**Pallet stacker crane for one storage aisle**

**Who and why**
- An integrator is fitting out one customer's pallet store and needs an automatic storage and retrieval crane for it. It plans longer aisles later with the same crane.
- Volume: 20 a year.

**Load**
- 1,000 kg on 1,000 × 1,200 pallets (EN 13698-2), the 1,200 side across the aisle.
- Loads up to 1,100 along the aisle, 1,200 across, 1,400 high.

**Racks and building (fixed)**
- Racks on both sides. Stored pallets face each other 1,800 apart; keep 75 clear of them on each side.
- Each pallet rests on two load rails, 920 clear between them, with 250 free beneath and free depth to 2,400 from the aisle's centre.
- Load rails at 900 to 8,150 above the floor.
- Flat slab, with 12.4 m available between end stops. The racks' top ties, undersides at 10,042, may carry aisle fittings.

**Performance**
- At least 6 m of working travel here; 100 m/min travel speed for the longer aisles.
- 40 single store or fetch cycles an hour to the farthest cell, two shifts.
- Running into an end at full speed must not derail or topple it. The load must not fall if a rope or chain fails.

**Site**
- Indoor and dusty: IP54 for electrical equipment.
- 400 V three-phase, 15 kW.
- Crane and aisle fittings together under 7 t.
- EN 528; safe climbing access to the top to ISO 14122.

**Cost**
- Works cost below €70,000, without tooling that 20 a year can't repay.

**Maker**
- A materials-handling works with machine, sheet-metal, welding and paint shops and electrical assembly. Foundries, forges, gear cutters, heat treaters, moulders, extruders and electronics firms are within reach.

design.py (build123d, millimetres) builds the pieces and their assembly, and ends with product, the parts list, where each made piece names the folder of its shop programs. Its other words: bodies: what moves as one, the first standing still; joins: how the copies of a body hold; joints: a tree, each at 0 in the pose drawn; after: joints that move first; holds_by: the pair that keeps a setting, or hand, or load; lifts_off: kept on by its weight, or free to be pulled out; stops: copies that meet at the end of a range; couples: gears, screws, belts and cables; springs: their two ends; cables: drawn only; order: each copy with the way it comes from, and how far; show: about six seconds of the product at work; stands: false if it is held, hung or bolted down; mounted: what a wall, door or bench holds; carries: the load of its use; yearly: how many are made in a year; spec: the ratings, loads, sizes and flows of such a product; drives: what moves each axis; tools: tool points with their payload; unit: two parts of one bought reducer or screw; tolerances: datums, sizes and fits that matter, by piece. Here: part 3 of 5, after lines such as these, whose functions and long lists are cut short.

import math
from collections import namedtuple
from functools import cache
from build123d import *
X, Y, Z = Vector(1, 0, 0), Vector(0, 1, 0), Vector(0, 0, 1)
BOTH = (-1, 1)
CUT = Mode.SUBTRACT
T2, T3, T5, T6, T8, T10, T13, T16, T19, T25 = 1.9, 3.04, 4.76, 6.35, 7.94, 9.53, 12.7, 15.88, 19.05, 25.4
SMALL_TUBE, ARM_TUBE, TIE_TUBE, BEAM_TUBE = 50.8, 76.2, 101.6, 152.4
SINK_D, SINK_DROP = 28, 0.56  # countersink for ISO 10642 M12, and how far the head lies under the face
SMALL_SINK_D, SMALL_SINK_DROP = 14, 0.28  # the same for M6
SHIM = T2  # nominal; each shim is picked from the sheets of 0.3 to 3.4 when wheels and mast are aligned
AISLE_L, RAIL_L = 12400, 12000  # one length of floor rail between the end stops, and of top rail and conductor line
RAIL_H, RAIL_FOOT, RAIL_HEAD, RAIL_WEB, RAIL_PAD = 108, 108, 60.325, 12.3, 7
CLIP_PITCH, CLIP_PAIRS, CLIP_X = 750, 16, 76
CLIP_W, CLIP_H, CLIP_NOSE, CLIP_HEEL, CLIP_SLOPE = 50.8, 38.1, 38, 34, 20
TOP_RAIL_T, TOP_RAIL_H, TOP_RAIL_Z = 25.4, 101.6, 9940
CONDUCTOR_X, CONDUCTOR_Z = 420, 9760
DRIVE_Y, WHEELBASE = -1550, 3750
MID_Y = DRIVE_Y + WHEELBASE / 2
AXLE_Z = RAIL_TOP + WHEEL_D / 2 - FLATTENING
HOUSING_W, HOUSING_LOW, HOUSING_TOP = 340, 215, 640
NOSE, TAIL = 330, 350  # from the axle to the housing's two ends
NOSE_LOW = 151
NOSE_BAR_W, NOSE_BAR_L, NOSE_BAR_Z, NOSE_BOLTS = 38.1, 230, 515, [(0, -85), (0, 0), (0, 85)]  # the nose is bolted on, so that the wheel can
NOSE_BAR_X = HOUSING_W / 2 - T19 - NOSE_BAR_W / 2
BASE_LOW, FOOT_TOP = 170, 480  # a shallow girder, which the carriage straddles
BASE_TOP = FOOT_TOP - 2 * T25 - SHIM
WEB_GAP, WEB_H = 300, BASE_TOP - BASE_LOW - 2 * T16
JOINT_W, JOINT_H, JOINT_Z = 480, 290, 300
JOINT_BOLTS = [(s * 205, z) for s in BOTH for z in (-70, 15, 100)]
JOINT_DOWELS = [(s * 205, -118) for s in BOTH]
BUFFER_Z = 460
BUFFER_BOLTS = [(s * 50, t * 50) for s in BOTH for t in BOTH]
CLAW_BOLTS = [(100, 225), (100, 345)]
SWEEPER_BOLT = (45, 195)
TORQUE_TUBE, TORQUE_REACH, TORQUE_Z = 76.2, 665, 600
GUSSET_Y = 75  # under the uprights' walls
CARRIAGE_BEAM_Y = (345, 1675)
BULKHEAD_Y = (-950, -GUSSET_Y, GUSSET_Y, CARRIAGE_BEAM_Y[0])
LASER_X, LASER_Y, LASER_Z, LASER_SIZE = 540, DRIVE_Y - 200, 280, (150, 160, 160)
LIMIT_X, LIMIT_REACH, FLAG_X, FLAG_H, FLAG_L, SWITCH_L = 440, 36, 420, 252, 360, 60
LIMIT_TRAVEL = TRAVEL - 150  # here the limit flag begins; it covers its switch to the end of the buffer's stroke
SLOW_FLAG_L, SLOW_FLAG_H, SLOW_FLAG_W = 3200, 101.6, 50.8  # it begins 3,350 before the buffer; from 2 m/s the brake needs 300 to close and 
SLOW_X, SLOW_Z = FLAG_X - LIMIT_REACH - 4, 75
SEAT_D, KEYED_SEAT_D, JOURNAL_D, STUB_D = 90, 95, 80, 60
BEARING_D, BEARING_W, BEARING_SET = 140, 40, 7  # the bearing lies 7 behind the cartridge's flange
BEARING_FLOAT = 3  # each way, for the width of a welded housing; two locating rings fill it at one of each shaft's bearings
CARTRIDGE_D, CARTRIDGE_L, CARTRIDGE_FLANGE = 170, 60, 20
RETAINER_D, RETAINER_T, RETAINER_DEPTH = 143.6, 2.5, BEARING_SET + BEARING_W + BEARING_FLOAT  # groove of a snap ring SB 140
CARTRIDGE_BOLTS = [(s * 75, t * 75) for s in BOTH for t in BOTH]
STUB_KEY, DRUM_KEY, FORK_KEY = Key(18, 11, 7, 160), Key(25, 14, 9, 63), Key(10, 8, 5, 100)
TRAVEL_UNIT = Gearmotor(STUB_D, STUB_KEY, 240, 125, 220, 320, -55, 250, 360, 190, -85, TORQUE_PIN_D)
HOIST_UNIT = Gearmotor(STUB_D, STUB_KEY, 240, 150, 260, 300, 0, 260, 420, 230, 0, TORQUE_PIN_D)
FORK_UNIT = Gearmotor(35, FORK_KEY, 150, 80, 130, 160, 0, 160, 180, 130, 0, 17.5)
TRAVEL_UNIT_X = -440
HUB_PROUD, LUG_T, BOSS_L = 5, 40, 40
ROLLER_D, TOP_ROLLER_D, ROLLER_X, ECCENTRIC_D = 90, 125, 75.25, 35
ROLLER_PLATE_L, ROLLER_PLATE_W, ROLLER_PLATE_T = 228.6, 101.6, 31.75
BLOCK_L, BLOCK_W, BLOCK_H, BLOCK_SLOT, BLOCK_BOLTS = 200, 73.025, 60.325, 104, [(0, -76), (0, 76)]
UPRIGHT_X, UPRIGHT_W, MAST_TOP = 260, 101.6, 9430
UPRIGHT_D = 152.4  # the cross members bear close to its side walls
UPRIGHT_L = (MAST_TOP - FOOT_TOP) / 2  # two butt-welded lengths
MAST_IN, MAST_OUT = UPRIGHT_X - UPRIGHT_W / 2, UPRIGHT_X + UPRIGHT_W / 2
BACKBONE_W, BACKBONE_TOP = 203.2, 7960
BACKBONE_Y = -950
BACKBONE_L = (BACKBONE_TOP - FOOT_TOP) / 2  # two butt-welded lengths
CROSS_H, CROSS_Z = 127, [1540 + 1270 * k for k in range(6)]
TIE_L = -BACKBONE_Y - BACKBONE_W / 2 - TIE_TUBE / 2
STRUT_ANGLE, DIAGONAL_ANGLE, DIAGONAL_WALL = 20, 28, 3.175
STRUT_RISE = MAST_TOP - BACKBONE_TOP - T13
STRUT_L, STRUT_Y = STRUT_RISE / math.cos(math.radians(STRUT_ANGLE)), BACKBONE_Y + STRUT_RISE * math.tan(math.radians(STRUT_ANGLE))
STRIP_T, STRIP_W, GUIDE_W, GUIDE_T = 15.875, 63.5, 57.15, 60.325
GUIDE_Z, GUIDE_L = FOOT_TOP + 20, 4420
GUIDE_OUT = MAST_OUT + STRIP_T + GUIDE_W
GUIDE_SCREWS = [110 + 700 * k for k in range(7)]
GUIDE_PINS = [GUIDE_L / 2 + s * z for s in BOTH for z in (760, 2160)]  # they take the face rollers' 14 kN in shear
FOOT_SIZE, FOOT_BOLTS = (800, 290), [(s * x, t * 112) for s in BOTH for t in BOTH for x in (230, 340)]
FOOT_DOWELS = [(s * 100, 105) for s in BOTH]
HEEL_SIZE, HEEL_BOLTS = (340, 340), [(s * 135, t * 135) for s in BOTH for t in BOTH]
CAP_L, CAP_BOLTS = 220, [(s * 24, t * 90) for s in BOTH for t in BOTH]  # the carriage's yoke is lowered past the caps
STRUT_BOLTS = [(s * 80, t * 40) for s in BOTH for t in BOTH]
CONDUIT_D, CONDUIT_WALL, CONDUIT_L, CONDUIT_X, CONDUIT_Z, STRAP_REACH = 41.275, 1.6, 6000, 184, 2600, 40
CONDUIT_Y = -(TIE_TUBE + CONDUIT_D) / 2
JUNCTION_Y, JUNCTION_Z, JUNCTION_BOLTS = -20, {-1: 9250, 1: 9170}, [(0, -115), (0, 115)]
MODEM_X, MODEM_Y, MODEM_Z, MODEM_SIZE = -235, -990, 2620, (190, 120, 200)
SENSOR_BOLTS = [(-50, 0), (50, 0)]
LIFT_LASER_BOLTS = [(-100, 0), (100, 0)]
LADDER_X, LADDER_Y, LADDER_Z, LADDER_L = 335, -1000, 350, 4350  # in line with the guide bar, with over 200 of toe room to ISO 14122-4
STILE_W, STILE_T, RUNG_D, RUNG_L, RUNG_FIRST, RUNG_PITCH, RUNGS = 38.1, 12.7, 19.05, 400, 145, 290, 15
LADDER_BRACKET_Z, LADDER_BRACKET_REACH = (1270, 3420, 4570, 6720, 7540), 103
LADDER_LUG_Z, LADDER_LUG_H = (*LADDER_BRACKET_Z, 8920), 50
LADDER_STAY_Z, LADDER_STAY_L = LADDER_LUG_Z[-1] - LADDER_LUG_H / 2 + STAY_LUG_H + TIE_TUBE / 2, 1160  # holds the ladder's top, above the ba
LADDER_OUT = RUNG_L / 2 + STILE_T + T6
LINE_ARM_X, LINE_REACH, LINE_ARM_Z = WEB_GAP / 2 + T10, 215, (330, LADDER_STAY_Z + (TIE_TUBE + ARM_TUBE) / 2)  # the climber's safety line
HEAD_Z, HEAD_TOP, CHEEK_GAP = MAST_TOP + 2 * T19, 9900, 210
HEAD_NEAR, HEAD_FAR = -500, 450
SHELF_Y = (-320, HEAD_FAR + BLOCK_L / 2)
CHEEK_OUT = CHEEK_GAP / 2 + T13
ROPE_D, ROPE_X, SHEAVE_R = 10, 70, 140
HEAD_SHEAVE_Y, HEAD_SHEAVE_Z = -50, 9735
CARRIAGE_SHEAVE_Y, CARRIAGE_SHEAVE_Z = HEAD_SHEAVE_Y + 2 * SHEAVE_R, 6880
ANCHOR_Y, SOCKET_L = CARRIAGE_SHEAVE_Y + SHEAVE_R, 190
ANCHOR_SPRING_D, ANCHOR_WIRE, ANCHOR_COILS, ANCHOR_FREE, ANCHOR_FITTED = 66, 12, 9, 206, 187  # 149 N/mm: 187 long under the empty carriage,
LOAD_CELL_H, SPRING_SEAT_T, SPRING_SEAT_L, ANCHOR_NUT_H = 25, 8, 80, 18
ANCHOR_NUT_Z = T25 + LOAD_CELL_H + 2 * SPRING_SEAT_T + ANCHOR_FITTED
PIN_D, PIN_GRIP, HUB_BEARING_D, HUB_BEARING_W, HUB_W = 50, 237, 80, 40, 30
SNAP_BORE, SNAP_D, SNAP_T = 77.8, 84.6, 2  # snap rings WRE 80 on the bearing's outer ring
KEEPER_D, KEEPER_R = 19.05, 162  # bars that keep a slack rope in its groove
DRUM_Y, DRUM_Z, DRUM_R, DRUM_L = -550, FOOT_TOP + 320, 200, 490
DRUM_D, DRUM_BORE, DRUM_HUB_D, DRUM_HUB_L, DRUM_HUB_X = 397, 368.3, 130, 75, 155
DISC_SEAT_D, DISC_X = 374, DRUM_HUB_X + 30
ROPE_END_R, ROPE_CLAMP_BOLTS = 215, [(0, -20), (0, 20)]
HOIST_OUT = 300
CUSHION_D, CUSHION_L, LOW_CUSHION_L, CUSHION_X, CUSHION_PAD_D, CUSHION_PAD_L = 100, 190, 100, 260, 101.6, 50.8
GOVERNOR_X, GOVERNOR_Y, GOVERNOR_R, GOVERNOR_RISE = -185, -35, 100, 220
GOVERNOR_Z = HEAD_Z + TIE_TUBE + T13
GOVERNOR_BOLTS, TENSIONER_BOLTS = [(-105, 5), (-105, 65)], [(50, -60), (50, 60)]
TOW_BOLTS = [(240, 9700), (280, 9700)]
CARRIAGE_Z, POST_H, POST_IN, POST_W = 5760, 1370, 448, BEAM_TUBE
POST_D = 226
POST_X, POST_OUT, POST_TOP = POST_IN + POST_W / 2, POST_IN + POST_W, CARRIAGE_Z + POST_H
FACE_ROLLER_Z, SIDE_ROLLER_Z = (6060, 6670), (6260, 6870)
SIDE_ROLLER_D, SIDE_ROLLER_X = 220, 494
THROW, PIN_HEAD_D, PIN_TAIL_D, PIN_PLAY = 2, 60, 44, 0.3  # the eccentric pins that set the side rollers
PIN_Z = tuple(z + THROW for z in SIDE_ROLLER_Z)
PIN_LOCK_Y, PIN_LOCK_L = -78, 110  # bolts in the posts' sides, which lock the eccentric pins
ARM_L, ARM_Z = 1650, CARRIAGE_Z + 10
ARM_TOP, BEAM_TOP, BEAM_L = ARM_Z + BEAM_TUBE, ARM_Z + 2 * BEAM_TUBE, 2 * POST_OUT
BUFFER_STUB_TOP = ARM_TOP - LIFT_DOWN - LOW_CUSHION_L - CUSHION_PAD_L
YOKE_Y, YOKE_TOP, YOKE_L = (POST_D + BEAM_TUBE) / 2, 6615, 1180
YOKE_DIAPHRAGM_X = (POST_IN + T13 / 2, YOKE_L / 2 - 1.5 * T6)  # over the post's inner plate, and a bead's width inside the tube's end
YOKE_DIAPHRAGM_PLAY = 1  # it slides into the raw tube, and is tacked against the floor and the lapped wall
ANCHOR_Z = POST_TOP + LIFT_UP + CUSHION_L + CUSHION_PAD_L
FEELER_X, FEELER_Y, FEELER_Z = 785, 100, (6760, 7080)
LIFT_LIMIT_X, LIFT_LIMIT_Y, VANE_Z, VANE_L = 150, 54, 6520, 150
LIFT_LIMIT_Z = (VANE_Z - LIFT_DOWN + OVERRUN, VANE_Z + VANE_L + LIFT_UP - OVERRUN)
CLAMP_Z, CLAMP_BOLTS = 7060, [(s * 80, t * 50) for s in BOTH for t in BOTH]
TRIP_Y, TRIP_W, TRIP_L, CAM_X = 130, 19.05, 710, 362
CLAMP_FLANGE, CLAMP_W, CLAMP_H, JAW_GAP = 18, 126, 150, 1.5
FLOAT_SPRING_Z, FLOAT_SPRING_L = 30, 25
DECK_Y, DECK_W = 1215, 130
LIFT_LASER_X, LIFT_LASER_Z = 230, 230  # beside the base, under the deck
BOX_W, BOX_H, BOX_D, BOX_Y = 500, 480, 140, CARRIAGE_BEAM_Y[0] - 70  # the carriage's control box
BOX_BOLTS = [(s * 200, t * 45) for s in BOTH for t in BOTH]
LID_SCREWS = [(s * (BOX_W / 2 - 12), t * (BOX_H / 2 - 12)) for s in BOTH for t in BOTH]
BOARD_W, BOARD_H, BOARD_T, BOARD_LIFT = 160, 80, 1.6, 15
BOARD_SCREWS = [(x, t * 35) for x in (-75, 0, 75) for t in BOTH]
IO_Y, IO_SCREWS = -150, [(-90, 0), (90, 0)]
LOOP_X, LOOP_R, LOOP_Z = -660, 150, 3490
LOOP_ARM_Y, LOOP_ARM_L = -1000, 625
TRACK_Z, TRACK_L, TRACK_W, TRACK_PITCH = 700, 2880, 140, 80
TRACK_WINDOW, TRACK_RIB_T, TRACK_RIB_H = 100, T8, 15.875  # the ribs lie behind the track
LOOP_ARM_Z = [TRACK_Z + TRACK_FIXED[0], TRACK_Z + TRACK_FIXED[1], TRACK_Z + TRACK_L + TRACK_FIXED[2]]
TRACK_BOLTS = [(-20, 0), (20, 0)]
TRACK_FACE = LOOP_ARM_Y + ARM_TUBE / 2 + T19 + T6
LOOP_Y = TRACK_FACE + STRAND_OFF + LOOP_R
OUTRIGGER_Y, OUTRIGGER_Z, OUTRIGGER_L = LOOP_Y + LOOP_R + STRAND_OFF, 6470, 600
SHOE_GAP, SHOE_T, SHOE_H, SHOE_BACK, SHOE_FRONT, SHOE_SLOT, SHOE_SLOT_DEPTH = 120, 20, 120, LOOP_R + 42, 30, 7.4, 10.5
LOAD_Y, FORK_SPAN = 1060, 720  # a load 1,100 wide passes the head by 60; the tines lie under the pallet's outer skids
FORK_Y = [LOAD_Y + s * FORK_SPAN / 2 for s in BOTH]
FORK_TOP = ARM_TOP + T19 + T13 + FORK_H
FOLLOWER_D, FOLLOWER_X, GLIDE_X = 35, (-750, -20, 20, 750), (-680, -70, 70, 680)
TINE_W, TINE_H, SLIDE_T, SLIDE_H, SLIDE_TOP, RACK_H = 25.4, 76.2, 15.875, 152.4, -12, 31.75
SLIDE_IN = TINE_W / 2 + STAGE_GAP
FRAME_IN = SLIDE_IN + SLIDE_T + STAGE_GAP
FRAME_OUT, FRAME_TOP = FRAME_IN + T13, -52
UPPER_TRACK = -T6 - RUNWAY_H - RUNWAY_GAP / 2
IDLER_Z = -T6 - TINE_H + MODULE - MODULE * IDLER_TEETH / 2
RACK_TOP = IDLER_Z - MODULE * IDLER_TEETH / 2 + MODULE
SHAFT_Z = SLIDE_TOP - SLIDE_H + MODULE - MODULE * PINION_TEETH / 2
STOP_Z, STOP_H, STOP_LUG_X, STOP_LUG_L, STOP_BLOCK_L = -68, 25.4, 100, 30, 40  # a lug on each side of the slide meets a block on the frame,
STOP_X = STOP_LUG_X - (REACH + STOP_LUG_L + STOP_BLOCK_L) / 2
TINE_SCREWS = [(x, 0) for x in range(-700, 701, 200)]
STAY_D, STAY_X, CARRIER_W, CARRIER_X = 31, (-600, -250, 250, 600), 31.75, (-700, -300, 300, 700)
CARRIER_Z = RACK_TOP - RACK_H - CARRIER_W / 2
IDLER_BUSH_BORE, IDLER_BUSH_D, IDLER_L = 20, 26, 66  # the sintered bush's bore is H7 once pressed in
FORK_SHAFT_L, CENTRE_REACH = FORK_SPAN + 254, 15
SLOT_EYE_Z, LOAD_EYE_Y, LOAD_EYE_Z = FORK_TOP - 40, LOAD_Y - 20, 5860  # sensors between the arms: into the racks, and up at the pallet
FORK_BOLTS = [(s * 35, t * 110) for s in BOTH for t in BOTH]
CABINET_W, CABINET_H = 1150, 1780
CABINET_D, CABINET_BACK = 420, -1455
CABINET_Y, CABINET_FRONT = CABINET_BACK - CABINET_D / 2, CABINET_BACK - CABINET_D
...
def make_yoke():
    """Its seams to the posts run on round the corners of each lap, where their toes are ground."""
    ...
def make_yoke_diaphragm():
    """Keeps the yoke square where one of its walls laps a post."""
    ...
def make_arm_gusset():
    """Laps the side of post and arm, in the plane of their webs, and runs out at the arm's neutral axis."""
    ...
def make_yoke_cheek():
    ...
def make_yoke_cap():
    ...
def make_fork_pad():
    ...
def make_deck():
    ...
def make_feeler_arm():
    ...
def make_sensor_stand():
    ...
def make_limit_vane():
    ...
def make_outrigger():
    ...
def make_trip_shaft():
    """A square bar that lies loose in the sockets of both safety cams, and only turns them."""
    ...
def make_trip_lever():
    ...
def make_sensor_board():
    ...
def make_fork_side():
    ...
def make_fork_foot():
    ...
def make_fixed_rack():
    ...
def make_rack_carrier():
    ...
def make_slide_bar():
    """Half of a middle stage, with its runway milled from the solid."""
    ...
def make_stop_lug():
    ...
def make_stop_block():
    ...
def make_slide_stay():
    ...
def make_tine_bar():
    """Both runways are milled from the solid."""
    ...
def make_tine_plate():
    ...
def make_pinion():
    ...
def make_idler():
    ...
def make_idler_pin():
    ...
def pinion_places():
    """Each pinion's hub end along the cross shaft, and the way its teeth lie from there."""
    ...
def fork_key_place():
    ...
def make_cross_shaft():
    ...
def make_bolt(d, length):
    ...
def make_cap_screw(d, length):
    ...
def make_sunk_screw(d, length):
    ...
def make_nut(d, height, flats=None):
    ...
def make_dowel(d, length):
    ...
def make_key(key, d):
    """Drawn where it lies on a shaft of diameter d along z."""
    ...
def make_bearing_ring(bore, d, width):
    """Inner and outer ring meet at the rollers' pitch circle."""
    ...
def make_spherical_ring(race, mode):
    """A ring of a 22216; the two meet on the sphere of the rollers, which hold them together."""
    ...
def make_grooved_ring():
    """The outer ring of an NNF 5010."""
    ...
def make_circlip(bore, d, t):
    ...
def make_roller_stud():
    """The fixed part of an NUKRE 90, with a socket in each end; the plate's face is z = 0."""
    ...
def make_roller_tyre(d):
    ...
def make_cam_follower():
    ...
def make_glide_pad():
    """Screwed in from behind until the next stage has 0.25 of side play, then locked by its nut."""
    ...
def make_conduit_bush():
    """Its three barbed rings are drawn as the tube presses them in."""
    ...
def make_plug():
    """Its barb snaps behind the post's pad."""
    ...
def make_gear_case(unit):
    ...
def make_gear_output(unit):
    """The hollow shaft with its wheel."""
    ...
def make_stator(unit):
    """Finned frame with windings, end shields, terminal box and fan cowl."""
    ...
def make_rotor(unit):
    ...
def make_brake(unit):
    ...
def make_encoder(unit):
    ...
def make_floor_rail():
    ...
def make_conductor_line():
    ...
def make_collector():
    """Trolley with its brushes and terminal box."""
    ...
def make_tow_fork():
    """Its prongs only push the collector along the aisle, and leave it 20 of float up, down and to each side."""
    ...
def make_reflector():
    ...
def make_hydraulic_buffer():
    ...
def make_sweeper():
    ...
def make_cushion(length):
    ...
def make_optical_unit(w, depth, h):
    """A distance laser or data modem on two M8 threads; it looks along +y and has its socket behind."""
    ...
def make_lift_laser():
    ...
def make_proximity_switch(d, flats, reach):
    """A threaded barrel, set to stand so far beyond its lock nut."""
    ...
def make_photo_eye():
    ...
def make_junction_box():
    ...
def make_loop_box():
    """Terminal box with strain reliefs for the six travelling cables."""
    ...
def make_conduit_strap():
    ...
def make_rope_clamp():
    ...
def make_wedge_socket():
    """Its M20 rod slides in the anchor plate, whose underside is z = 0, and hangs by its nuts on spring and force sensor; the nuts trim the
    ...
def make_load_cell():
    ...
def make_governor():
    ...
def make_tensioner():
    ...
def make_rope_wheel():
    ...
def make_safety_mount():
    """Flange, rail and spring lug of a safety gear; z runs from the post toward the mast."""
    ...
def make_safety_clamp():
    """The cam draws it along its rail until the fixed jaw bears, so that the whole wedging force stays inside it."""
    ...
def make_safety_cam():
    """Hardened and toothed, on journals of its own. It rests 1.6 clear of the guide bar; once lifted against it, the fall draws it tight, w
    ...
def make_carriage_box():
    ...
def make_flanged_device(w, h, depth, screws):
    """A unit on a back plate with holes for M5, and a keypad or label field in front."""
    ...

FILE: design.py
def make_door_seal():
    """A vented hollow profile, drawn as the latched door squeezes it from its free 18, and 0.3 into the frame; it pushes back with about 90 N at the latch."""
    w, h = CABINET_W - 16, CABINET_H - 16
    with BuildPart() as part:
        extrude(panel(w, h), SEAL_T)
        extrude(panel(CABINET_W - 2 * RETURN, h, 0), SEAL_T + T2)
        extrude(panel(w - 2 * SEAL_W, h - 2 * SEAL_W), SEAL_T + T2, mode=CUT)
        with BuildSketch(Plane.XY.offset(SEAL_WALL)):
            Rectangle(w - 2 * SEAL_WALL, h - 2 * SEAL_WALL)
            Rectangle(w - 2 * (SEAL_W - SEAL_WALL), h - 2 * (SEAL_W - SEAL_WALL), mode=CUT)
        extrude(amount=SEAL_T - 2 * SEAL_WALL, mode=CUT)
        rod(3, SEAL_WALL, (w / 2 - SEAL_W, 0, SEAL_T / 2), X, CUT)
    return part.part


def make_latch_housing():
    with BuildPart() as part:
        rod(40, 10)
        rod(22, LATCH_L, way=-Z)
        holes(12.1)
    return part.part


def make_latch_handle():
    with BuildPart() as part:
        rod(12, CAM_DEPTH + 11, (0, 0, -CAM_DEPTH))
        rod(18, CAM_DEPTH - LATCH_L - 0.1, (0, 0, -CAM_DEPTH))
        rod(34, 30, (0, 0, 10.1))
        extrude(panel(28, 220, 13, (0, -95), Plane.XY.offset(28)).rotate(Axis.Z, -HANDLE_LEAN), 14)
        rod(18, 4, (0, 0, 40))  # lock cylinder
        block(-1.2, 1.2, -5, 5, 32, 44, mode=CUT)
        block(-4, 4, -4, 4, SPINDLE_END, -CAM_DEPTH)
        rod(6, 14, (0, 0, SPINDLE_END), mode=CUT)
    return part.part


def make_latch_cam():
    with BuildPart() as part:
        extrude(outline(mirrored([(20, 0), (20, 1.5), (4, TONGUE_T)]), Plane.YZ), 45, both=True)  # its ramps draw the door in by 6.5, more than the seal holds it out
        extrude(outline([(-12, -20, 16), (45, -20, 4), (45, 20, 4), (-12, 20, 16)]), TONGUE_T, mode=Mode.INTERSECT)
        block(-4, 4, -4, 4, 0, TONGUE_T, mode=CUT)
    return part.part


# ---------------------------------------------------------------- places
def on(at, way=Z, across=None):
    """A piece with its z along way; unless across gives its x, its y points up."""
    return Plane(at, x_dir=across or (X if abs(way.Z) > 0.5 else Z.cross(way)), z_dir=way).location


def lengthwise(x, t, y=0, z=0):
    """An upright plate along the aisle, with its middle at x."""
    return on((x - t / 2, y, z), X)


def crosswise(y, t, x=0, z=0, s=1):
    """An upright plate across the aisle, with its middle at y; s = -1 turns it over."""
    return on((x, y + s * t / 2, z), -s * Y)


def on_door(x, z):
    return on((x, DOOR_Y, CABINET_Z + z), -Y)


def on_panel(x, z):
    return on((x, PANEL_Y, CABINET_Z + z), -Y)


def pattern(places, points=((0, 0),), z=0):
    return [place * Pos(u, v, z) for place in places for u, v in points]


def copies(piece, places):
    return [place * piece for place in places]


FLIP, SIDES = Rot(180, 0, 0), [Rot(0, 0, 180), Location()]
AISLE_ENDS = [Pos(0, MID_Y, 0) * side * Pos(0, AISLE_L / 2, 0) for side in SIDES]
SOLES = [Pos(0, MID_Y + CLIP_PITCH * (k - (CLIP_PAIRS - 1) / 2), 0) for k in range(CLIP_PAIRS)]
CLIPS = [sole * side * Pos(CLIP_X, 0, T25) for sole in SOLES for side in SIDES]
ENDS = [Pos(0, DRIVE_Y, 0), Pos(0, DRIVE_Y + WHEELBASE, 0) * Rot(0, 0, 180)]
FLANGES = [end * on((0, TAIL, JOINT_Z), -Y) for end in ENDS]
CLAWS = [end * on((0, -NOSE - T25, 0), -Y) for end in ENDS]
BUFFERS = [end * on((0, -NOSE, BUFFER_Z), -Y) for end in ENDS]
NOSE_BARS = [end * on((s * NOSE_BAR_X, T19 + NOSE_BAR_W - NOSE, NOSE_BAR_Z), -Y) for end in ENDS for s in BOTH]
SLOW_SWITCH = on((SLOW_X, LASER_Y, SLOW_Z), X)
LIFT_LASER = on((LIFT_LASER_X, DECK_Y, LIFT_LASER_Z + T13), Z, -Y)
AXLES = [end * on((0, 0, AXLE_Z), -X, Y) for end in ENDS]
DRUM = on((0, DRUM_Y, DRUM_Z), -X, Z)
DRUM_ENDS = pattern([DRUM, DRUM * FLIP], z=DRUM_L / 2)
ROPE_CLAMPS = pattern(DRUM_ENDS, [(ROPE_END_R, 0)], T10)
CROSS_SHAFT = on((0, LOAD_Y, FORK_TOP + SHAFT_Z), Y, X)
CARTRIDGES = [shaft * turn * Pos(0, 0, out) for shaft, out in ((AXLES[0], HOUSING_W / 2), (AXLES[1], HOUSING_W / 2), (DRUM, HOIST_OUT)) for turn in (Location(), FLIP)]
TRAVEL_DRIVE, HOIST_DRIVE = AXLES[0] * Pos(0, 0, -TRAVEL_UNIT_X), DRUM * Pos(0, 0, HOIST_OUT + BOSS_L)
FORK_DRIVE = CROSS_SHAFT * Pos(0, 0, fork_key_place() - FORK_UNIT.width / 2)
DRIVES = [(TRAVEL_DRIVE, TRAVEL_UNIT), (HOIST_DRIVE, HOIST_UNIT), (FORK_DRIVE, FORK_UNIT)]
LUGS = [place * Pos(-unit.lug, unit.lug_offset, 0) for place, unit in DRIVES]
CUSHION_PADS = [*[Pos(s * CUSHION_X, CARRIAGE_BEAM_Y[0], BUFFER_STUB_TOP) for s in BOTH], on((0, CARRIAGE_SHEAVE_Y, ANCHOR_Z), -Z)]
ROLLER_PLATES = [end * on((0, T19 - NOSE + ROLLER_PLATE_W / 2, NOSE_LOW + ROLLER_PLATE_T), -Z) for end in ENDS]
SHELVES = [Pos(0, y, HEAD_TOP) for y in SHELF_Y]
ROLLER_PAIR = [(s * ROLLER_X, 0) for s in BOTH]
ROLLER_BLOCKS = pattern([on((s * POST_IN, 0, z), -s * X) for s in BOTH for z in FACE_ROLLER_Z] + SHELVES, ROLLER_PAIR, BLOCK_H - ROLLER_PLATE_T)
ROLLERS = pattern(pattern(ROLLER_PLATES, ROLLER_PAIR) + ROLLER_BLOCKS, z=ROLLER_PLATE_T)
GUIDES = [side * Pos(0, 0, GUIDE_Z + k * GUIDE_L) for side in SIDES for k in range(2)]
JUNCTIONS = [on((s * MAST_IN, JUNCTION_Y, z), -s * X) for s, z in JUNCTION_Z.items()]
LIFT_LIMITS = [on((LIFT_LIMIT_X, LIFT_LIMIT_Y, z), Y, X) for z in LIFT_LIMIT_Z]
STRAPS = [on((CONDUIT_X, -TIE_TUBE / 2, z), -Y) for z in CROSS_Z[1:]]
LADDERS = [Pos(LADDER_X, LADDER_Y, LADDER_Z + k * LADDER_L) for k in range(2)]
TRACK_SEATS = [on((LOOP_X, TRACK_FACE, z), Y) for z in LOOP_ARM_Z]
LOOP_BOXES = [TRACK_SEATS[2], on((LOOP_X, OUTRIGGER_Y, OUTRIGGER_Z), -Y)]
LOOP = on((LOOP_X, LOOP_Y, LOOP_Z), X)
SHOES = pattern([LOOP * FLIP, LOOP], z=SHOE_GAP / 2)
CAPS = [Pos(s * UPRIGHT_X, 0, MAST_TOP) for s in BOTH]
SHEAVE_PINS = [on((0, HEAD_SHEAVE_Y, HEAD_SHEAVE_Z), X), on((0, CARRIAGE_SHEAVE_Y, CARRIAGE_SHEAVE_Z), X)]
SHEAVES = [pin * Pos(0, 0, s * ROPE_X) for pin in SHEAVE_PINS for s in BOTH]
SIDE_ROLLERS = [on((s * SIDE_ROLLER_X, 0, z), Y) for s in BOTH for z in SIDE_ROLLER_Z]
PINS = pattern(SHEAVE_PINS, z=-CHEEK_OUT)
SHAFT_ENDS = [place * Pos(0, 0, unit.width + HUB_PROUD) for place, unit in DRIVES[:2]] + pattern(SIDE_ROLLERS, [(0, THROW)], POST_D / 2)
ANCHORS = [Pos(s * ROPE_X, ANCHOR_Y, ANCHOR_Z) for s in BOTH]
ANCHOR_SPRINGS = pattern(ANCHORS, z=T25 + LOAD_CELL_H + SPRING_SEAT_T)
GOVERNOR, TENSIONER = Pos(GOVERNOR_X, GOVERNOR_Y, GOVERNOR_Z), Pos(GOVERNOR_X, GOVERNOR_Y, FOOT_TOP)
CLAMPS = [on((s * POST_IN, 0, CLAMP_Z), -s * X, Y) for s in BOTH]
FLOAT_SPRINGS = [clamp * on((CLAMP_W / 2, 0, FLOAT_SPRING_Z), X) for clamp in CLAMPS]
PIN_LOCKS = [on((s * POST_OUT, PIN_LOCK_Y, z), s * X) for s in BOTH for z in PIN_Z]
FEELERS = [*[on((s * FEELER_X, FEELER_Y, z), Y, s * X) for s in BOTH for z in FEELER_Z],
           on((POST_X - BEAM_TUBE / 2 + POST_OUT - FEELER_X, LOAD_EYE_Y, LOAD_EYE_Z), Z, -X)]
SLOT_EYES = [on((s * POST_X, LOAD_Y, SLOT_EYE_Z), s * X) for s in BOTH]
BOX = on((0, BOX_Y, BEAM_TOP + BOX_H / 2), Y)
FORKS = [Pos(0, y, FORK_TOP) for y in FORK_Y]
HALVES = [fork * side for fork in FORKS for side in SIDES]
STAGES = [(FRAME_IN, FRAME_OUT, IDLER_Z), (SLIDE_IN, SLIDE_IN + SLIDE_T, UPPER_TRACK)]  # the two faces of what carries the rollers, and their height
FORK_PADS = [Pos(s * POST_X, y, ARM_TOP) for y in FORK_Y for s in BOTH]
IDLERS = [fork * on((0, 0, IDLER_Z), Y, Z) for fork in FORKS]
PINIONS = [on((0, LOAD_Y + y, FORK_TOP + SHAFT_Z), s * Y, Z) for y, s in pinion_places()]
SHAFT_BEARINGS = [half * on((0, FRAME_OUT, SHAFT_Z), Y) for half in HALVES[::3]]
CABINET = Pos(0, CABINET_Y, CABINET_Z)
SIGNALS = [CABINET * on((s * CABINET_W / 2, 0, SIGNAL_Z), s * X) for s in BOTH]
VENTS = [CABINET * on((s * CABINET_W / 2, 0, FAN_Z), s * X, Z) for s in BOTH]
DOOR_FITTINGS = [on_door(*at) for at in (*BUTTONS, STOP_BUTTON, KEY_SWITCH, *PILOT_LAMPS, HANDLE)]
HINGES = [Pos(HINGE_X, HINGE_Y, CABINET_Z + z) for z in HINGE_Z]
DIN_RAILS = [on_panel(0, z) for z in (TERMINAL_ROW, POWER_ROW, CONTROL_ROW)]
INVERTERS = [on_panel(x, INVERTER_ROW) for x in INVERTER_X.values()]
RAIL_SCREWS = [(x, 0) for x in RAIL_SCREW_X]
EARTH_POINTS = [on((SHELL_EARTH[0], CABINET_BACK, CABINET_Z + SHELL_EARTH[1]), -Y, Z), on((DOOR_EARTH[0], DOOR_Y + T2, CABINET_Z + DOOR_EARTH[1]), Y, Z),
                on((0, BACKBONE_Y + HEEL_BOLTS[0][1], FOOT_TOP), Z, -Y), on((-POST_OUT - SMALL_TUBE / 2, OUTRIGGER_Y + 110, OUTRIGGER_Z - SMALL_TUBE / 2), -Z, -Y)]  # cabinet, door, mast, carriage

if __name__ == "__main__":
    base_middle, cam_depth = (BASE_LOW + BASE_TOP) / 2, CAM_DEPTH + TONGUE_T
    frame_y, door_middle = DOOR_Y + T2 + DOOR_TUBE[1] / 2, CABINET_Z + CABINET_H / 2
    assembly = Compound(children=[
        *copies(make_sole_plate(), SOLES),  # Sole plate
        Pos(0, MID_Y, T25) * plate(RAIL_FOOT, AISLE_L, RAIL_PAD, r=0),  # Rail pad-1
        Pos(0, MID_Y, T25 + RAIL_PAD) * make_floor_rail(),  # Floor rail-1
        *copies(make_rail_clip(), CLIPS),  # Rail clip

        *copies(make_bolt(20, 60), pattern(CLIPS, z=CLIP_H)),  # Clip bolt
        *copies(make_top_rail(), [on((0, MID_Y, TOP_RAIL_Z + TOP_RAIL_H / 2), s * Y) for s in BOTH]),  # Top rail
        Pos(CONDUCTOR_X, MID_Y, CONDUCTOR_Z) * make_conductor_line(),  # Conductor line-1
        *copies(make_stop_foot(), pattern(AISLE_ENDS, [(0, 210)])),  # Stop foot
        *copies(make_stop_face(), [end * crosswise(T19 / 2, T19, 0, T25 + 270) for end in AISLE_ENDS]),  # Stop face
        *copies(make_stop_rib(), [end * lengthwise(s * 60, T13, T19, T25) for end in AISLE_ENDS for s in BOTH]),  # Stop rib
        *copies(make_limit_flag(), [on((FLAG_X, LASER_Y + s * (LIMIT_TRAVEL + FLAG_L / 2), FLAG_H / 2), X) for s in BOTH]),  # Limit flag
        *copies(make_slowdown_flag(), [on((FLAG_X, LASER_Y + s * (LIMIT_TRAVEL - SLOW_FLAG_L / 2 - 2), 0), -Y) for s in BOTH]),  # Slowdown flag
        AISLE_ENDS[1] * Pos(LASER_X, 0, 0) * make_reflector(),  # Reflector-1

        *copies(make_base_flange(), [on((0, MID_Y, z), Z, Y) for z in (BASE_LOW, BASE_TOP - T16)]),  # Base flange
        *copies(make_base_web(), [lengthwise(s * (WEB_GAP + T10) / 2, T10, MID_Y, base_middle) for s in BOTH]),  # Base web
        *copies(make_bulkhead(), [crosswise(y, T10, 0, base_middle) for y in BULKHEAD_Y]),  # Bulkhead
        *copies(make_base_end(), pattern(FLANGES, z=-SHIM - T25)),  # Base end
        *copies(make_housing_shim(), pattern(FLANGES, [(u, 0) for u, v in JOINT_DOWELS], -SHIM)),  # Housing shim
        Pos(0, 0, BASE_TOP) * make_mast_seat(),  # Mast seat-1
        Pos(0, BACKBONE_Y, BASE_TOP) * make_backbone_seat(),  # Backbone seat-1
        *copies(make_seat_gusset(), [crosswise(t * GUSSET_Y, T10, s * (WEB_GAP / 2 + T10), BASE_TOP, s) for s in BOTH for t in BOTH]),  # Seat gusset
        Pos(0, DRUM_Y, BASE_TOP) * make_hoist_bed(),  # Hoist bed-1
        *copies(make_hoist_cheek(), [lengthwise(s * (HOIST_OUT - T19 / 2), T19, DRUM_Y, DRUM_Z) for s in BOTH]),  # Hoist cheek
        *copies(make_torque_pin(), pattern(LUGS[:2], z=-BOSS_L)),  # Torque pin
        LUGS[2] * Pos(0, 0, -BOSS_L) * make_torque_boss(),  # Torque boss-1
        *copies(make_cushion_pad(), CUSHION_PADS),  # Cushion pad
        *copies(make_buffer_stub(), [on((s * (WEB_GAP / 2 + T10), CARRIAGE_BEAM_Y[0], BUFFER_STUB_TOP - TIE_TUBE / 2), s * X, -s * Y) for s in BOTH]),  # Buffer stub
        *copies(make_cushion(LOW_CUSHION_L), pattern(CUSHION_PADS[:2], z=CUSHION_PAD_L)),  # Lift buffer
        CUSHION_PADS[2] * Pos(0, 0, CUSHION_PAD_L) * make_cushion(CUSHION_L),  # Top lift buffer-1
        LIFT_LASER * Pos(0, 0, -T13) * make_laser_pad(),  # Laser pad-1
        LIFT_LASER * make_lift_laser(),  # Lift laser-1
        *copies(make_bolt(8, 20), pattern([LIFT_LASER], LIFT_LASER_BOLTS, 8)),  # Lift laser bolt

        *copies(make_housing_flange(), FLANGES),  # Housing flange
        *copies(make_housing_side(), [end * lengthwise(s * (HOUSING_W - T19) / 2, T19, 0, AXLE_Z) for end in ENDS for s in BOTH]),  # Housing side
        *copies(make_nose_plate(), [end * crosswise(T19 / 2 - NOSE, T19, 0, AXLE_Z) for end in ENDS]),  # Nose plate
        *copies(make_nose_bar(), NOSE_BARS),  # Nose bar
        *copies(make_bolt(16, 40), pattern(NOSE_BARS, NOSE_BOLTS, NOSE_BAR_W + T19)),  # Nose bolt with thread lock
        *copies(make_housing_top(), pattern(ENDS, z=HOUSING_TOP)),  # Housing top
        *copies(make_bolt(20, 45), pattern(FLANGES, JOINT_BOLTS, T19)),  # Flange bolt with thread lock
        *copies(make_dowel(16, 40), pattern(FLANGES, JOINT_DOWELS, T19 - 40) + pattern([Location()], FOOT_DOWELS, FOOT_TOP - 44)),  # Dowel
        *copies(make_claw_plate(), [end * crosswise(-NOSE - T25 / 2, T25, s=s) for end in ENDS for s in BOTH]),  # Claw plate
        *copies(make_bolt(20, 45), pattern(CLAWS, [(s * u, v) for s in BOTH for u, v in CLAW_BOLTS])),  # Claw bolt
        *copies(make_sweeper(), pattern(CLAWS, [(0, SWEEPER_BOLT[1])])),  # Rail sweeper
        *copies(make_bolt(8, 25), pattern(CLAWS, mirrored([SWEEPER_BOLT]), 16)),  # Sweeper bolt with thread lock
        *copies(make_hydraulic_buffer(), BUFFERS),  # Travel buffer
        *copies(make_bolt(12, 35), pattern(BUFFERS, BUFFER_BOLTS, 18)),  # Buffer bolt
        *copies(make_wheel(), AXLES),  # Wheel
        AXLES[0] * make_drive_axle(),  # Drive axle-1
        AXLES[1] * make_idle_axle(),  # Idle axle-1
        *copies(make_cartridge(), CARTRIDGES),  # Cartridge
        *copies(make_spherical_ring(118, Mode.INTERSECT), pattern(CARTRIDGES, z=-BEARING_SET - BEARING_W / 2)),  # Main bearing inner ring
        *copies(make_spherical_ring(118.1, CUT), pattern(CARTRIDGES, z=-BEARING_SET - BEARING_W / 2)),  # Main bearing outer ring
        *copies(make_circlip(RETAINER_D - 8, RETAINER_D, RETAINER_T), pattern(CARTRIDGES, z=-RETAINER_DEPTH - RETAINER_T - 0.1)),  # Cartridge circlip
        *copies(ring(BEARING_D - 13, BEARING_D - 0.2, BEARING_FLOAT), [place * Pos(0, 0, -z) for place in CARTRIDGES[::2] for z in (BEARING_SET, RETAINER_DEPTH)]),  # Locating ring
        *copies(ring(JOURNAL_D, 100, 10), pattern(CARTRIDGES, z=CARTRIDGE_FLANGE - 10)),  # Lip seal
        *copies(make_bolt(16, 40), pattern(CARTRIDGES, CARTRIDGE_BOLTS, CARTRIDGE_FLANGE)),  # Cartridge bolt
        *copies(make_roller_plate(), ROLLER_PLATES),  # Roller plate
        *copies(make_roller_block(), ROLLER_BLOCKS),  # Roller block
        *copies(make_bolt(16, 40), [place * FLIP for place in pattern(ROLLER_BLOCKS, BLOCK_BOLTS, ROLLER_PLATE_T - BLOCK_H - T13)]),  # Block bolt with thread lock
        *copies(make_roller_stud(), ROLLERS[:12]),  # Guide roller stud
        *copies(make_roller_tyre(ROLLER_D), ROLLERS[:12]),  # Guide roller
        *copies(make_roller_stud(), ROLLERS[12:]),  # Top roller stud
        *copies(make_roller_tyre(TOP_ROLLER_D), ROLLERS[12:]),  # Top roller
        *copies(make_nut(30, 15), pattern(ROLLERS, z=-ROLLER_PLATE_T - 15)),  # Roller nut
        on((-HOUSING_W / 2, DRIVE_Y - TRAVEL_UNIT.lug, TORQUE_Z), -X) * make_torque_beam(),  # Torque beam-1
        on(LUGS[0].position + X * BOSS_L, X) * make_torque_hanger(),  # Torque hanger-1
        Pos(LASER_X, LASER_Y, LASER_Z) * make_laser_bracket(),  # Laser bracket-1
        on((LASER_X, LASER_Y, LASER_Z), -Z, -X) * make_optical_unit(*LASER_SIZE),  # Travel laser-1
        *copies(make_bolt(8, 25), pattern([Pos(LASER_X, LASER_Y, LASER_Z + T13), on((MODEM_X, MODEM_Y, MODEM_Z), -Z)], SENSOR_BOLTS)),  # Optics bolt
        *copies(make_proximity_switch(18, 24, LIMIT_REACH), [Pos(LIMIT_X, LASER_Y, LASER_Z + T13), *[place * FLIP for place in LIFT_LIMITS]]),  # Limit switch
        SLOW_SWITCH * make_switch_hanger(),  # Switch hanger-1
        SLOW_SWITCH * FLIP * make_proximity_switch(18, 24, LIMIT_REACH),  # Slowdown switch-1
        *copies(make_cabinet_bearer(), [CABINET * on((0, s * BEARER_Y, -BEARER_H / 2), X) for s in BOTH]),  # Cabinet bearer

        TRAVEL_DRIVE * make_gear_case(TRAVEL_UNIT),  # Travel gear case-1
        TRAVEL_DRIVE * make_gear_output(TRAVEL_UNIT),  # Travel gear output-1
        TRAVEL_DRIVE * make_stator(TRAVEL_UNIT),  # Travel stator-1
        TRAVEL_DRIVE * make_rotor(TRAVEL_UNIT),  # Travel rotor-1
        TRAVEL_DRIVE * make_brake(TRAVEL_UNIT),  # Travel brake-1
        TRAVEL_DRIVE * make_encoder(TRAVEL_UNIT),  # Travel encoder-1
        HOIST_DRIVE * make_gear_case(HOIST_UNIT),  # Hoist gear case-1
        HOIST_DRIVE * make_gear_output(HOIST_UNIT),  # Hoist gear output-1
        HOIST_DRIVE * make_stator(HOIST_UNIT),  # Hoist stator-1
        HOIST_DRIVE * make_rotor(HOIST_UNIT),  # Hoist rotor-1
        HOIST_DRIVE * make_brake(HOIST_UNIT),  # Hoist brake-1
        HOIST_DRIVE * make_encoder(HOIST_UNIT),  # Hoist encoder-1
        FORK_DRIVE * make_gear_case(FORK_UNIT),  # Fork gear case-1
        FORK_DRIVE * make_gear_output(FORK_UNIT),  # Fork gear output-1
        FORK_DRIVE * make_stator(FORK_UNIT),  # Fork stator-1
        FORK_DRIVE * make_rotor(FORK_UNIT),  # Fork rotor-1
        FORK_DRIVE * make_brake(FORK_UNIT),  # Fork brake-1
        FORK_DRIVE * make_encoder(FORK_UNIT),  # Fork encoder-1
        *copies(make_key(STUB_KEY, STUB_D), [place * Pos(0, 0, sum(stub_of(unit, 0)) / 2) for place, unit in DRIVES[:2]]),  # Stub key
        *copies(make_end_washer(), SHAFT_ENDS + pattern(LUGS[:2], z=LUG_T)),  # End washer
        *copies(make_bolt(16, 40), pattern(SHAFT_ENDS, z=T10)),  # Shaft end bolt with thread lock
        *copies(make_bolt(16, 30), pattern(LUGS[:2], z=LUG_T + T10)),  # Torque pin bolt with thread lock
        LUGS[2] * Pos(0, 0, LUG_T) * make_bolt(16, 60),  # Torque bolt-1

        Pos(0, 0, FOOT_TOP - T25) * make_mast_foot(),  # Mast foot-1
        Pos(0, BACKBONE_Y, FOOT_TOP - T25) * make_backbone_foot(),  # Backbone foot-1
        *copies(make_mast_shim(), pattern(SIDES, z=BASE_TOP + T25)),  # Mast shim
        Pos(0, BACKBONE_Y, BASE_TOP + T25) * make_backbone_shim(),  # Backbone shim-1
        *copies(make_bolt(20, 50), pattern([Location()], FOOT_BOLTS, FOOT_TOP) + pattern([Pos(0, BACKBONE_Y, 0)], HEEL_BOLTS, FOOT_TOP)),  # Foot bolt
        *copies(make_upright(), [Pos(s * UPRIGHT_X, 0, FOOT_TOP + k * UPRIGHT_L) for s in BOTH for k in range(2)]),  # Upright
        *copies(make_backbone(), [Pos(0, BACKBONE_Y, FOOT_TOP + k * BACKBONE_L) for k in range(2)]),  # Backbone
        *copies(make_cross_member(), [on((0, 0, z), X) for z in CROSS_Z]),  # Cross member
        *copies(make_mast_tie(), [on((0, -TIE_TUBE / 2, z), -Y) for z in CROSS_Z]),  # Mast tie
        *copies(make_mast_diagonal(), [Pos(0, -(TIE_TUBE + TIE_L) / 2, (a + b) / 2) * Rot(-DIAGONAL_ANGLE, 0, 0) for a, b in zip(CROSS_Z, CROSS_Z[1:])]),  # Mast diagonal
        Pos(0, BACKBONE_Y, BACKBONE_TOP) * make_backbone_cap(),  # Backbone cap-1
        Pos(0, (BACKBONE_Y + STRUT_Y) / 2, MAST_TOP - STRUT_RISE / 2) * Rot(-STRUT_ANGLE, 0, 0) * make_strut(),  # Strut-1
        Pos(0, STRUT_Y, MAST_TOP) * make_strut_cap(),  # Strut cap-1
        *copies(make_upright_cap(), CAPS),  # Upright cap
        *copies(make_guide_strip(), pattern(GUIDES, [(MAST_OUT + STRIP_T / 2, 0)])),  # Guide strip
        *copies(make_guide_bar(), pattern(GUIDES, [(GUIDE_OUT - GUIDE_W / 2, 0)])),  # Guide bar
        *copies(make_sunk_screw(12, 70), [guide * on((GUIDE_OUT - SINK_DROP, 0, z), X) for guide in GUIDES for z in GUIDE_SCREWS]),  # Guide screw with thread lock
        *copies(ring(6, 10, 70), [guide * on((MAST_OUT + 1, 0, z), X) for guide in GUIDES for z in GUIDE_PINS]),  # Guide spring pin
        Pos(CONDUIT_X, CONDUIT_Y, CONDUIT_Z) * make_conduit(),  # Conduit-1
        *copies(make_conduit_bush(), [on((CONDUIT_X, CONDUIT_Y, CONDUIT_Z + CONDUIT_L * (s > 0)), s * Z) for s in BOTH]),  # Conduit bush
        *copies(make_conduit_strap(), STRAPS),  # Conduit clip
        *copies(make_cap_screw(6, 12), pattern(STRAPS, [(-STRAP_REACH, 0)], 3)),  # Conduit screw with thread lock
        *copies(make_junction_pad(), JUNCTIONS),  # Junction pad
        *copies(make_junction_box(), pattern(JUNCTIONS, z=T13)),  # Junction box
        *copies(make_bolt(8, 16), pattern(JUNCTIONS, JUNCTION_BOLTS, T13 + 6)),  # Junction bolt with thread lock
        *copies(make_limit_bracket(), LIFT_LIMITS),  # Limit bracket
        Pos(MODEM_X, MODEM_Y, MODEM_Z) * make_modem_shelf(),  # Modem shelf-1
        on((MODEM_X, MODEM_Y, MODEM_Z + T13), Z, -X) * make_optical_unit(*MODEM_SIZE),  # Optical modem-1
        *copies(make_ladder_bracket(), [on((BACKBONE_W / 2, LADDER_Y, z), X, Z) for z in LADDER_BRACKET_Z]),  # Ladder bracket
        *copies(make_ladder_lug(), [crosswise(LADDER_Y + s * (LADDER_OUT - T6 / 2), T6, LADDER_X, z) for z in LADDER_BRACKET_Z for s in BOTH]),  # Ladder lug
        *copies(make_stay_lug(), [crosswise(LADDER_Y + s * (LADDER_OUT - T6 / 2), T6, LADDER_X, LADDER_LUG_Z[-1]) for s in BOTH]),  # Stay lug
        on((UPRIGHT_X, -UPRIGHT_D / 2, LADDER_STAY_Z), -Y) * make_ladder_stay(),  # Ladder stay-1
        *copies(make_line_arm(), [on((LINE_ARM_X, LADDER_Y, z), X) for z in LINE_ARM_Z]),  # Line arm
        *copies(make_ladder_stile(), pattern(LADDERS, [(0, s * (RUNG_L + STILE_T) / 2) for s in BOTH])),  # Ladder stile
        *copies(make_ladder_rung(), [ladder * on((0, -RUNG_L / 2, RUNG_FIRST + k * RUNG_PITCH), Y) for ladder in LADDERS for k in range(RUNGS)]),  # Ladder rung
        *copies(make_bolt(10, 16), [on((LADDER_X, LADDER_Y + s * LADDER_OUT, z), s * Y) for s in BOTH for z in LADDER_LUG_Z]),  # Ladder bolt with thread lock

        *copies(make_loop_arm(), [on((-BACKBONE_W / 2, LOOP_ARM_Y, z), -X) for z in LOOP_ARM_Z]),  # Loop arm
        *copies(make_track_block(), pattern(TRACK_SEATS, z=-T6 - T19) + pattern(LOOP_BOXES[1:], z=-T19)),  # Track block
        *copies(make_cable_track(), [on((LOOP_X, TRACK_FACE - T6, TRACK_Z + k * TRACK_L), Y, Z) for k in range(2)]),  # Cable track
        *copies(make_track_rib(), [Pos(LOOP_X + s * (TRACK_WINDOW + TRACK_RIB_T) / 2, TRACK_FACE - T6 - TRACK_RIB_H / 2, TRACK_Z + k * TRACK_L) for k in range(2) for s in BOTH]),  # Track rib
        *copies(make_loop_box(), LOOP_BOXES),  # Loop terminal box
        *copies(make_bolt(8, 20), pattern(TRACK_SEATS[:2], TRACK_BOLTS) + pattern(LOOP_BOXES, TRACK_BOLTS, 5)),  # Track bolt with thread lock
        *copies(make_loop_shoe(), SHOES),  # Loop shoe
        LOOP * make_loop_axle(),  # Loop axle-1
        LOOP * make_loop_pulley(),  # Loop pulley-1
        *copies(ring(10.5, 20, 2), pattern(SHOES, z=SHOE_T)),  # Shoe washer
        *copies(make_bolt(10, 20), pattern(SHOES, z=SHOE_T + 2)),  # Shoe bolt with thread lock

        DRUM * make_drum_barrel(),  # Drum barrel-1
        DRUM * Pos(0, 0, -DRUM_HUB_X - DRUM_HUB_L) * Rot(0, 0, 90) * make_drum_hub(),  # Drum hub-1
        DRUM * Pos(0, 0, DRUM_HUB_X) * make_plain_drum_hub(),  # Plain drum hub-1
        *copies(make_drum_disc(), pattern([DRUM, DRUM * FLIP], z=DISC_X)),  # Drum disc
        *copies(make_drum_flange(), DRUM_ENDS),  # Drum flange
        DRUM * make_drum_shaft(),  # Drum shaft-1
        DRUM * Pos(0, 0, -DRUM_HUB_X - DRUM_HUB_L / 2) * make_key(DRUM_KEY, KEYED_SEAT_D),  # Drum key-1
        *copies(make_rope_clamp(), ROPE_CLAMPS),  # Rope clamp
        *copies(make_bolt(8, 25), pattern(ROPE_CLAMPS, ROPE_CLAMP_BOLTS, 15)),  # Rope clamp bolt with thread lock

        *copies(make_head_foot(), pattern(CAPS, z=T19)),  # Head foot
        Pos(0, STRUT_Y, MAST_TOP + T19) * make_head_heel(),  # Head heel-1
        *copies(make_bolt(16, 40), pattern(CAPS, CAP_BOLTS, 2 * T19) + pattern([on((0, STRUT_Y, MAST_TOP), -Z)], STRUT_BOLTS)),  # Head bolt
        on((-MAST_OUT, 0, HEAD_Z + TIE_TUBE / 2), X) * make_head_beam(),  # Head beam-1
        *copies(make_head_cheek(), [lengthwise(s * (CHEEK_GAP + T13) / 2, T13, 0, HEAD_Z) for s in BOTH]),  # Head cheek
        *copies(make_head_end(), [crosswise(y, T13, 0, (HEAD_Z + HEAD_TOP) / 2) for y in (HEAD_NEAR + T13 / 2, HEAD_FAR - T13 / 2)]),  # Head end
        *copies(make_roller_shelf(), pattern(SHELVES, z=-T13)),  # Roller shelf
        Pos(0, ANCHOR_Y, ANCHOR_Z) * make_anchor_plate(),  # Anchor plate-1
        *copies(make_wedge_socket(), ANCHORS),  # Wedge socket
        *copies(make_load_cell(), pattern(ANCHORS, z=T25)),  # Rope load sensor
        *copies(make_anchor_spring(), ANCHOR_SPRINGS),  # Anchor spring
        *copies(make_spring_seat(), ANCHOR_SPRINGS + [place * FLIP for place in pattern(ANCHOR_SPRINGS, z=ANCHOR_FITTED)]),  # Spring seat
        *copies(make_nut(20, ANCHOR_NUT_H), pattern(ANCHORS, z=ANCHOR_NUT_Z) + pattern(ANCHORS, z=ANCHOR_NUT_Z + ANCHOR_NUT_H)),  # Anchor nut
        *copies(make_sheave(), SHEAVES),  # Sheave
        *copies(make_rope_keeper(), pattern(SHEAVE_PINS[:1], mirrored([(KEEPER_R, 0)]), -CHEEK_GAP / 2) + pattern(SHEAVE_PINS[1:], [(0, -KEEPER_R)], -CHEEK_GAP / 2)),  # Rope keeper
        *copies(make_side_roller(), SIDE_ROLLERS),  # Side roller
        *copies(make_bearing_ring(PIN_D, 65, HUB_BEARING_W), SHEAVES + SIDE_ROLLERS),  # Hub bearing inner ring
        *copies(make_grooved_ring(), SHEAVES + SIDE_ROLLERS),  # Hub bearing outer ring
        *copies(make_circlip(SNAP_BORE, SNAP_D, SNAP_T), [wheel * turn * Pos(0, 0, HUB_W / 2) for wheel in SHEAVES + SIDE_ROLLERS for turn in (FLIP, Location())]),  # Hub circlip
        *copies(make_bearing_pin(), PINS),  # Bearing pin
        *copies(make_eccentric_pin(), pattern(SIDE_ROLLERS, [(0, THROW)])),  # Eccentric pin
        *copies(make_circlip(47, 57, 2), pattern(PINS, z=PIN_GRIP + 0.1)),  # Pin circlip
        *copies(make_outer_spacer(), [pin * turn * Pos(0, 0, ROPE_X + HUB_BEARING_W / 2) for pin in SHEAVE_PINS for turn in (FLIP, Location())]),  # Outer spacer
        *copies(make_middle_spacer(), pattern(SHEAVE_PINS, z=HUB_BEARING_W / 2 - ROPE_X)),  # Middle spacer
        *copies(make_roller_spacer(), pattern(SIDE_ROLLERS, z=HUB_BEARING_W / 2)),  # Roller spacer
        GOVERNOR * Pos(0, 0, -T13) * make_governor_pad(),  # Governor pad-1
        GOVERNOR * make_governor(),  # Governor-1
        GOVERNOR * on((0, 0, GOVERNOR_RISE), X) * make_rope_wheel(),  # Governor wheel-1
        TENSIONER * make_tensioner(),  # Tensioner-1
        TENSIONER * on((0, 0, GOVERNOR_RISE), X) * make_rope_wheel(),  # Tensioner wheel-1
        *copies(make_bolt(10, 25), pattern([GOVERNOR], GOVERNOR_BOLTS, 14) + pattern([TENSIONER], TENSIONER_BOLTS, 12)),  # Governor bolt
        crosswise(T10 / 2, T10, UPRIGHT_X, HEAD_Z + TIE_TUBE) * make_tow_bracket(),  # Tow bracket-1
        on((CONDUCTOR_X, 0, CONDUCTOR_Z), -Y) * make_collector(),  # Current collector-1
        on((CONDUCTOR_X, 0, CONDUCTOR_Z), -Y) * make_tow_fork(),  # Tow fork-1
        *copies(make_bolt(8, 16), pattern([on((0, 0, 0), -Y)], TOW_BOLTS, 8)),  # Tow bolt

        *copies(make_post_face(), [crosswise((T10 - POST_D) / 2, T10, s * POST_IN, CARRIAGE_Z, s) for s in BOTH]),  # Post face
        *copies(make_post_back(), [crosswise((POST_D - T10) / 2, T10, s * POST_IN, CARRIAGE_Z, s) for s in BOTH]),  # Post back
        *copies(make_post_inner(), [lengthwise(s * (POST_IN + T13 / 2), T13, 0, CARRIAGE_Z) for s in BOTH]),  # Post inner
        *copies(make_post_outer(), [lengthwise(s * (POST_OUT - T6 / 2), T6, 0, CARRIAGE_Z) for s in BOTH]),  # Post outer
        *copies(make_post_pad(), [crosswise(-(POST_D + T10) / 2, T10, s * POST_X, z, s) for s in BOTH for z in FACE_ROLLER_Z + PIN_Z]),  # Post pad
        *copies(make_plug(), [on((s * SIDE_ROLLER_X, -POST_D / 2 - T10, z), -Y) for s in BOTH for z in FACE_ROLLER_Z]),  # Blanking cap
        *copies(make_bolt(12, PIN_LOCK_L), pattern(PIN_LOCKS, z=SIDE_ROLLER_X + PIN_HEAD_D / 2 + PIN_LOCK_L - POST_OUT)),  # Pin lock bolt
        *copies(make_nut(12, 6), PIN_LOCKS),  # Pin lock nut
        *copies(make_post_diaphragm(), [Pos(s * (POST_X + (T13 - T6) / 2), 0, z) for s in BOTH for z in (ARM_Z, ARM_TOP - T10)]),  # Post diaphragm
        *copies(make_carriage_arm(), [on((s * POST_X, POST_D / 2, ARM_Z + BEAM_TUBE / 2), Y) for s in BOTH]),  # Carriage arm
        *copies(make_carriage_beam(), [on((0, y, ARM_TOP + BEAM_TUBE / 2), X) for y in CARRIAGE_BEAM_Y]),  # Carriage beam

        *copies(make_arm_gusset(), [lengthwise(s * x, T13, 0, ARM_Z) for s in BOTH for x in (POST_IN - T13 / 2, POST_OUT + T13 / 2)]),  # Arm gusset
        on((-YOKE_L / 2, YOKE_Y, YOKE_TOP - BEAM_TUBE / 2), X) * make_yoke(),  # Yoke-1
        *copies(make_yoke_diaphragm(), [lengthwise(s * x, T6, YOKE_Y - YOKE_DIAPHRAGM_PLAY / 2, YOKE_TOP - (BEAM_TUBE + YOKE_DIAPHRAGM_PLAY) / 2) for s in BOTH for x in YOKE_DIAPHRAGM_X]),  # Yoke diaphragm
        *copies(make_yoke_cheek(), [lengthwise(s * (CHEEK_GAP + T13) / 2, T13, CARRIAGE_SHEAVE_Y, CARRIAGE_SHEAVE_Z) for s in BOTH]),  # Yoke cheek
        Pos(0, CARRIAGE_SHEAVE_Y, POST_TOP - T13) * make_yoke_cap(),  # Yoke cap-1
        *copies(make_fork_pad(), FORK_PADS),  # Fork pad
        Pos(0, DECK_Y, ARM_TOP) * make_deck(),  # Deck-1
        *copies(make_cap_screw(6, 12), [Pos(s * POST_X, DECK_Y, ARM_TOP + T5) for s in BOTH]),  # Deck screw with thread lock
        *copies(make_feeler_arm(), FEELERS),  # Feeler arm
        *copies(make_sensor_stand(), SLOT_EYES),  # Sensor stand
        *copies(make_photo_eye(), [place * FLIP for place in FEELERS + SLOT_EYES]),  # Photo sensor
        Pos(LIFT_LIMIT_X, (POST_D - T19) / 2, VANE_Z) * make_limit_vane(),  # Limit vane-1
        on((-POST_OUT - SMALL_TUBE / 2, OUTRIGGER_Y + T19, OUTRIGGER_Z), Y) * make_outrigger(),  # Outrigger-1
        *copies(make_safety_mount(), CLAMPS),  # Safety mount
        *copies(make_safety_clamp(), CLAMPS),  # Safety clamp
        *copies(ring(12.8, 16, FLOAT_SPRING_L), FLOAT_SPRINGS),  # Float spring
        *copies(make_safety_cam(), [on((s * CAM_X, TRIP_Y, CLAMP_Z), -X) for s in BOTH]),  # Safety cam
        *copies(make_bolt(12, 30), pattern(CLAMPS, CLAMP_BOLTS, CLAMP_FLANGE)),  # Safety clamp bolt
        on((0, TRIP_Y, CLAMP_Z), X) * make_trip_shaft(),  # Trip shaft-1
        lengthwise(GOVERNOR_X, T13, TRIP_Y, CLAMP_Z) * make_trip_lever(),  # Trip lever-1
        BOX * make_carriage_box(),  # Carriage box-1
        BOX * Pos(0, 0, BOX_D) * plate(BOX_W, BOX_H, 3, (6.6, LID_SCREWS), r=8),  # Carriage box cover-1
        *copies(make_cap_screw(6, 12), pattern([BOX], LID_SCREWS, BOX_D + 3)),  # Cover screw
        *copies(make_cap_screw(6, 12), pattern([Pos(0, CARRIAGE_BEAM_Y[0], BEAM_TOP)], BOX_BOLTS, 3)),  # Box bolt with thread lock
        BOX * Pos(0, 0, BOARD_LIFT) * make_sensor_board(),  # Sensor board-1
        *copies(make_cap_screw(3, 8), pattern([BOX], BOARD_SCREWS, BOARD_LIFT + BOARD_T)),  # Board screw
        BOX * Pos(0, IO_Y, BOARD_LIFT) * make_flanged_device(150, 100, 60, IO_SCREWS),  # Remote IO-1
        *copies(make_cap_screw(5, 12), pattern([BOX * Pos(0, IO_Y, BOARD_LIFT)], IO_SCREWS, 4)),  # IO screw

        *copies(make_fork_side(), [half * crosswise(FRAME_IN + T13 / 2, T13) for half in HALVES]),  # Fork side
        *copies(make_fork_foot(), pattern(FORK_PADS, z=T19)),  # Fork foot
        *copies(make_bolt(12, 30), pattern(FORK_PADS, FORK_BOLTS, T19 + T13)),  # Fork bolt
        *copies(make_fixed_rack(), [fork * Pos(0, 0, RACK_TOP) * FLIP for fork in FORKS]),  # Fixed rack
        *copies(make_rack_carrier(), [fork * on((x, 0, CARRIER_Z), Y) for fork in FORKS for x in CARRIER_X]),  # Rack carrier
        *copies(make_bolt(12, 30), [half * on((x, FRAME_OUT, CARRIER_Z), Y) for half in HALVES for x in CARRIER_X]),  # Carrier bolt
        *copies(make_bolt(12, 30), [half * on((STOP_X, FRAME_OUT, STOP_Z), Y) for half in HALVES]),  # Stop bolt with thread lock
        *copies(make_stop_block(), [half * on((STOP_X, FRAME_IN, STOP_Z), -Y) for half in HALVES]),  # Stop block
        *copies(make_stop_lug(), [half * on((STOP_LUG_X, SLIDE_IN + SLIDE_T, STOP_Z), Y) for half in HALVES]),  # Stop lug
        *copies(make_proximity_switch(12, 17, CENTRE_REACH), [half * on((STOP_LUG_X, FRAME_OUT, STOP_Z), Y) for half in HALVES[::3]]),  # Fork centre switch
        *copies(make_cam_follower(), [half * on((x, inner, z), -Y) for inner, outer, z in STAGES for half in HALVES for x in FOLLOWER_X]),  # Fork roller
        *copies(ring(17, 30, 3), [half * on((x, FRAME_OUT, IDLER_Z), Y) for half in HALVES for x in FOLLOWER_X]),  # Fork roller washer
        *copies(make_nut(16, 8), [half * on((x, outer + washer, z), Y) for (inner, outer, z), washer in zip(STAGES, (3, 0)) for half in HALVES for x in FOLLOWER_X]),  # Fork roller nut
        *copies(make_glide_pad(), [half * on((x, inner, z), -Y) for inner, outer, z in STAGES for half in HALVES for x in GLIDE_X]),  # Glide pad
        *copies(make_nut(12, 6), [half * on((x, outer, z), Y) for inner, outer, z in STAGES for half in HALVES for x in GLIDE_X]),  # Glide pad nut
        *copies(make_slide_bar(), pattern(HALVES, [(0, SLIDE_IN + SLIDE_T / 2)], SLIDE_TOP - SLIDE_H)),  # Slide bar
        *copies(make_slide_stay(), [fork * on((x, 0, IDLER_Z), Y) for fork in FORKS for x in STAY_X]),  # Slide stay
        *copies(make_sunk_screw(12, 35), [half * on((x, SLIDE_IN + SLIDE_T - SINK_DROP, IDLER_Z), Y) for half in HALVES for x in STAY_X]),  # Stay screw with thread lock
        *copies(make_tine_bar(), pattern(FORKS, z=-T6 - TINE_H)),  # Tine bar
        *copies(make_tine_plate(), [fork * FLIP for fork in FORKS]),  # Tine plate
        *copies(make_sunk_screw(6, 20), pattern(FORKS, TINE_SCREWS, -SMALL_SINK_DROP)),  # Tine screw with thread lock
        *copies(make_idler(), IDLERS),  # Idler
        *copies(ring(IDLER_BUSH_BORE, IDLER_BUSH_D + 0.04, 60, -30), IDLERS),  # Idler bush
        *copies(make_idler_pin(), IDLERS),  # Idler pin
        CROSS_SHAFT * make_cross_shaft(),  # Cross shaft-1
        CROSS_SHAFT * Pos(0, 0, fork_key_place()) * make_key(FORK_KEY, FORK_UNIT.bore),  # Fork key-1
        *copies(make_pinion(), PINIONS),  # Pinion
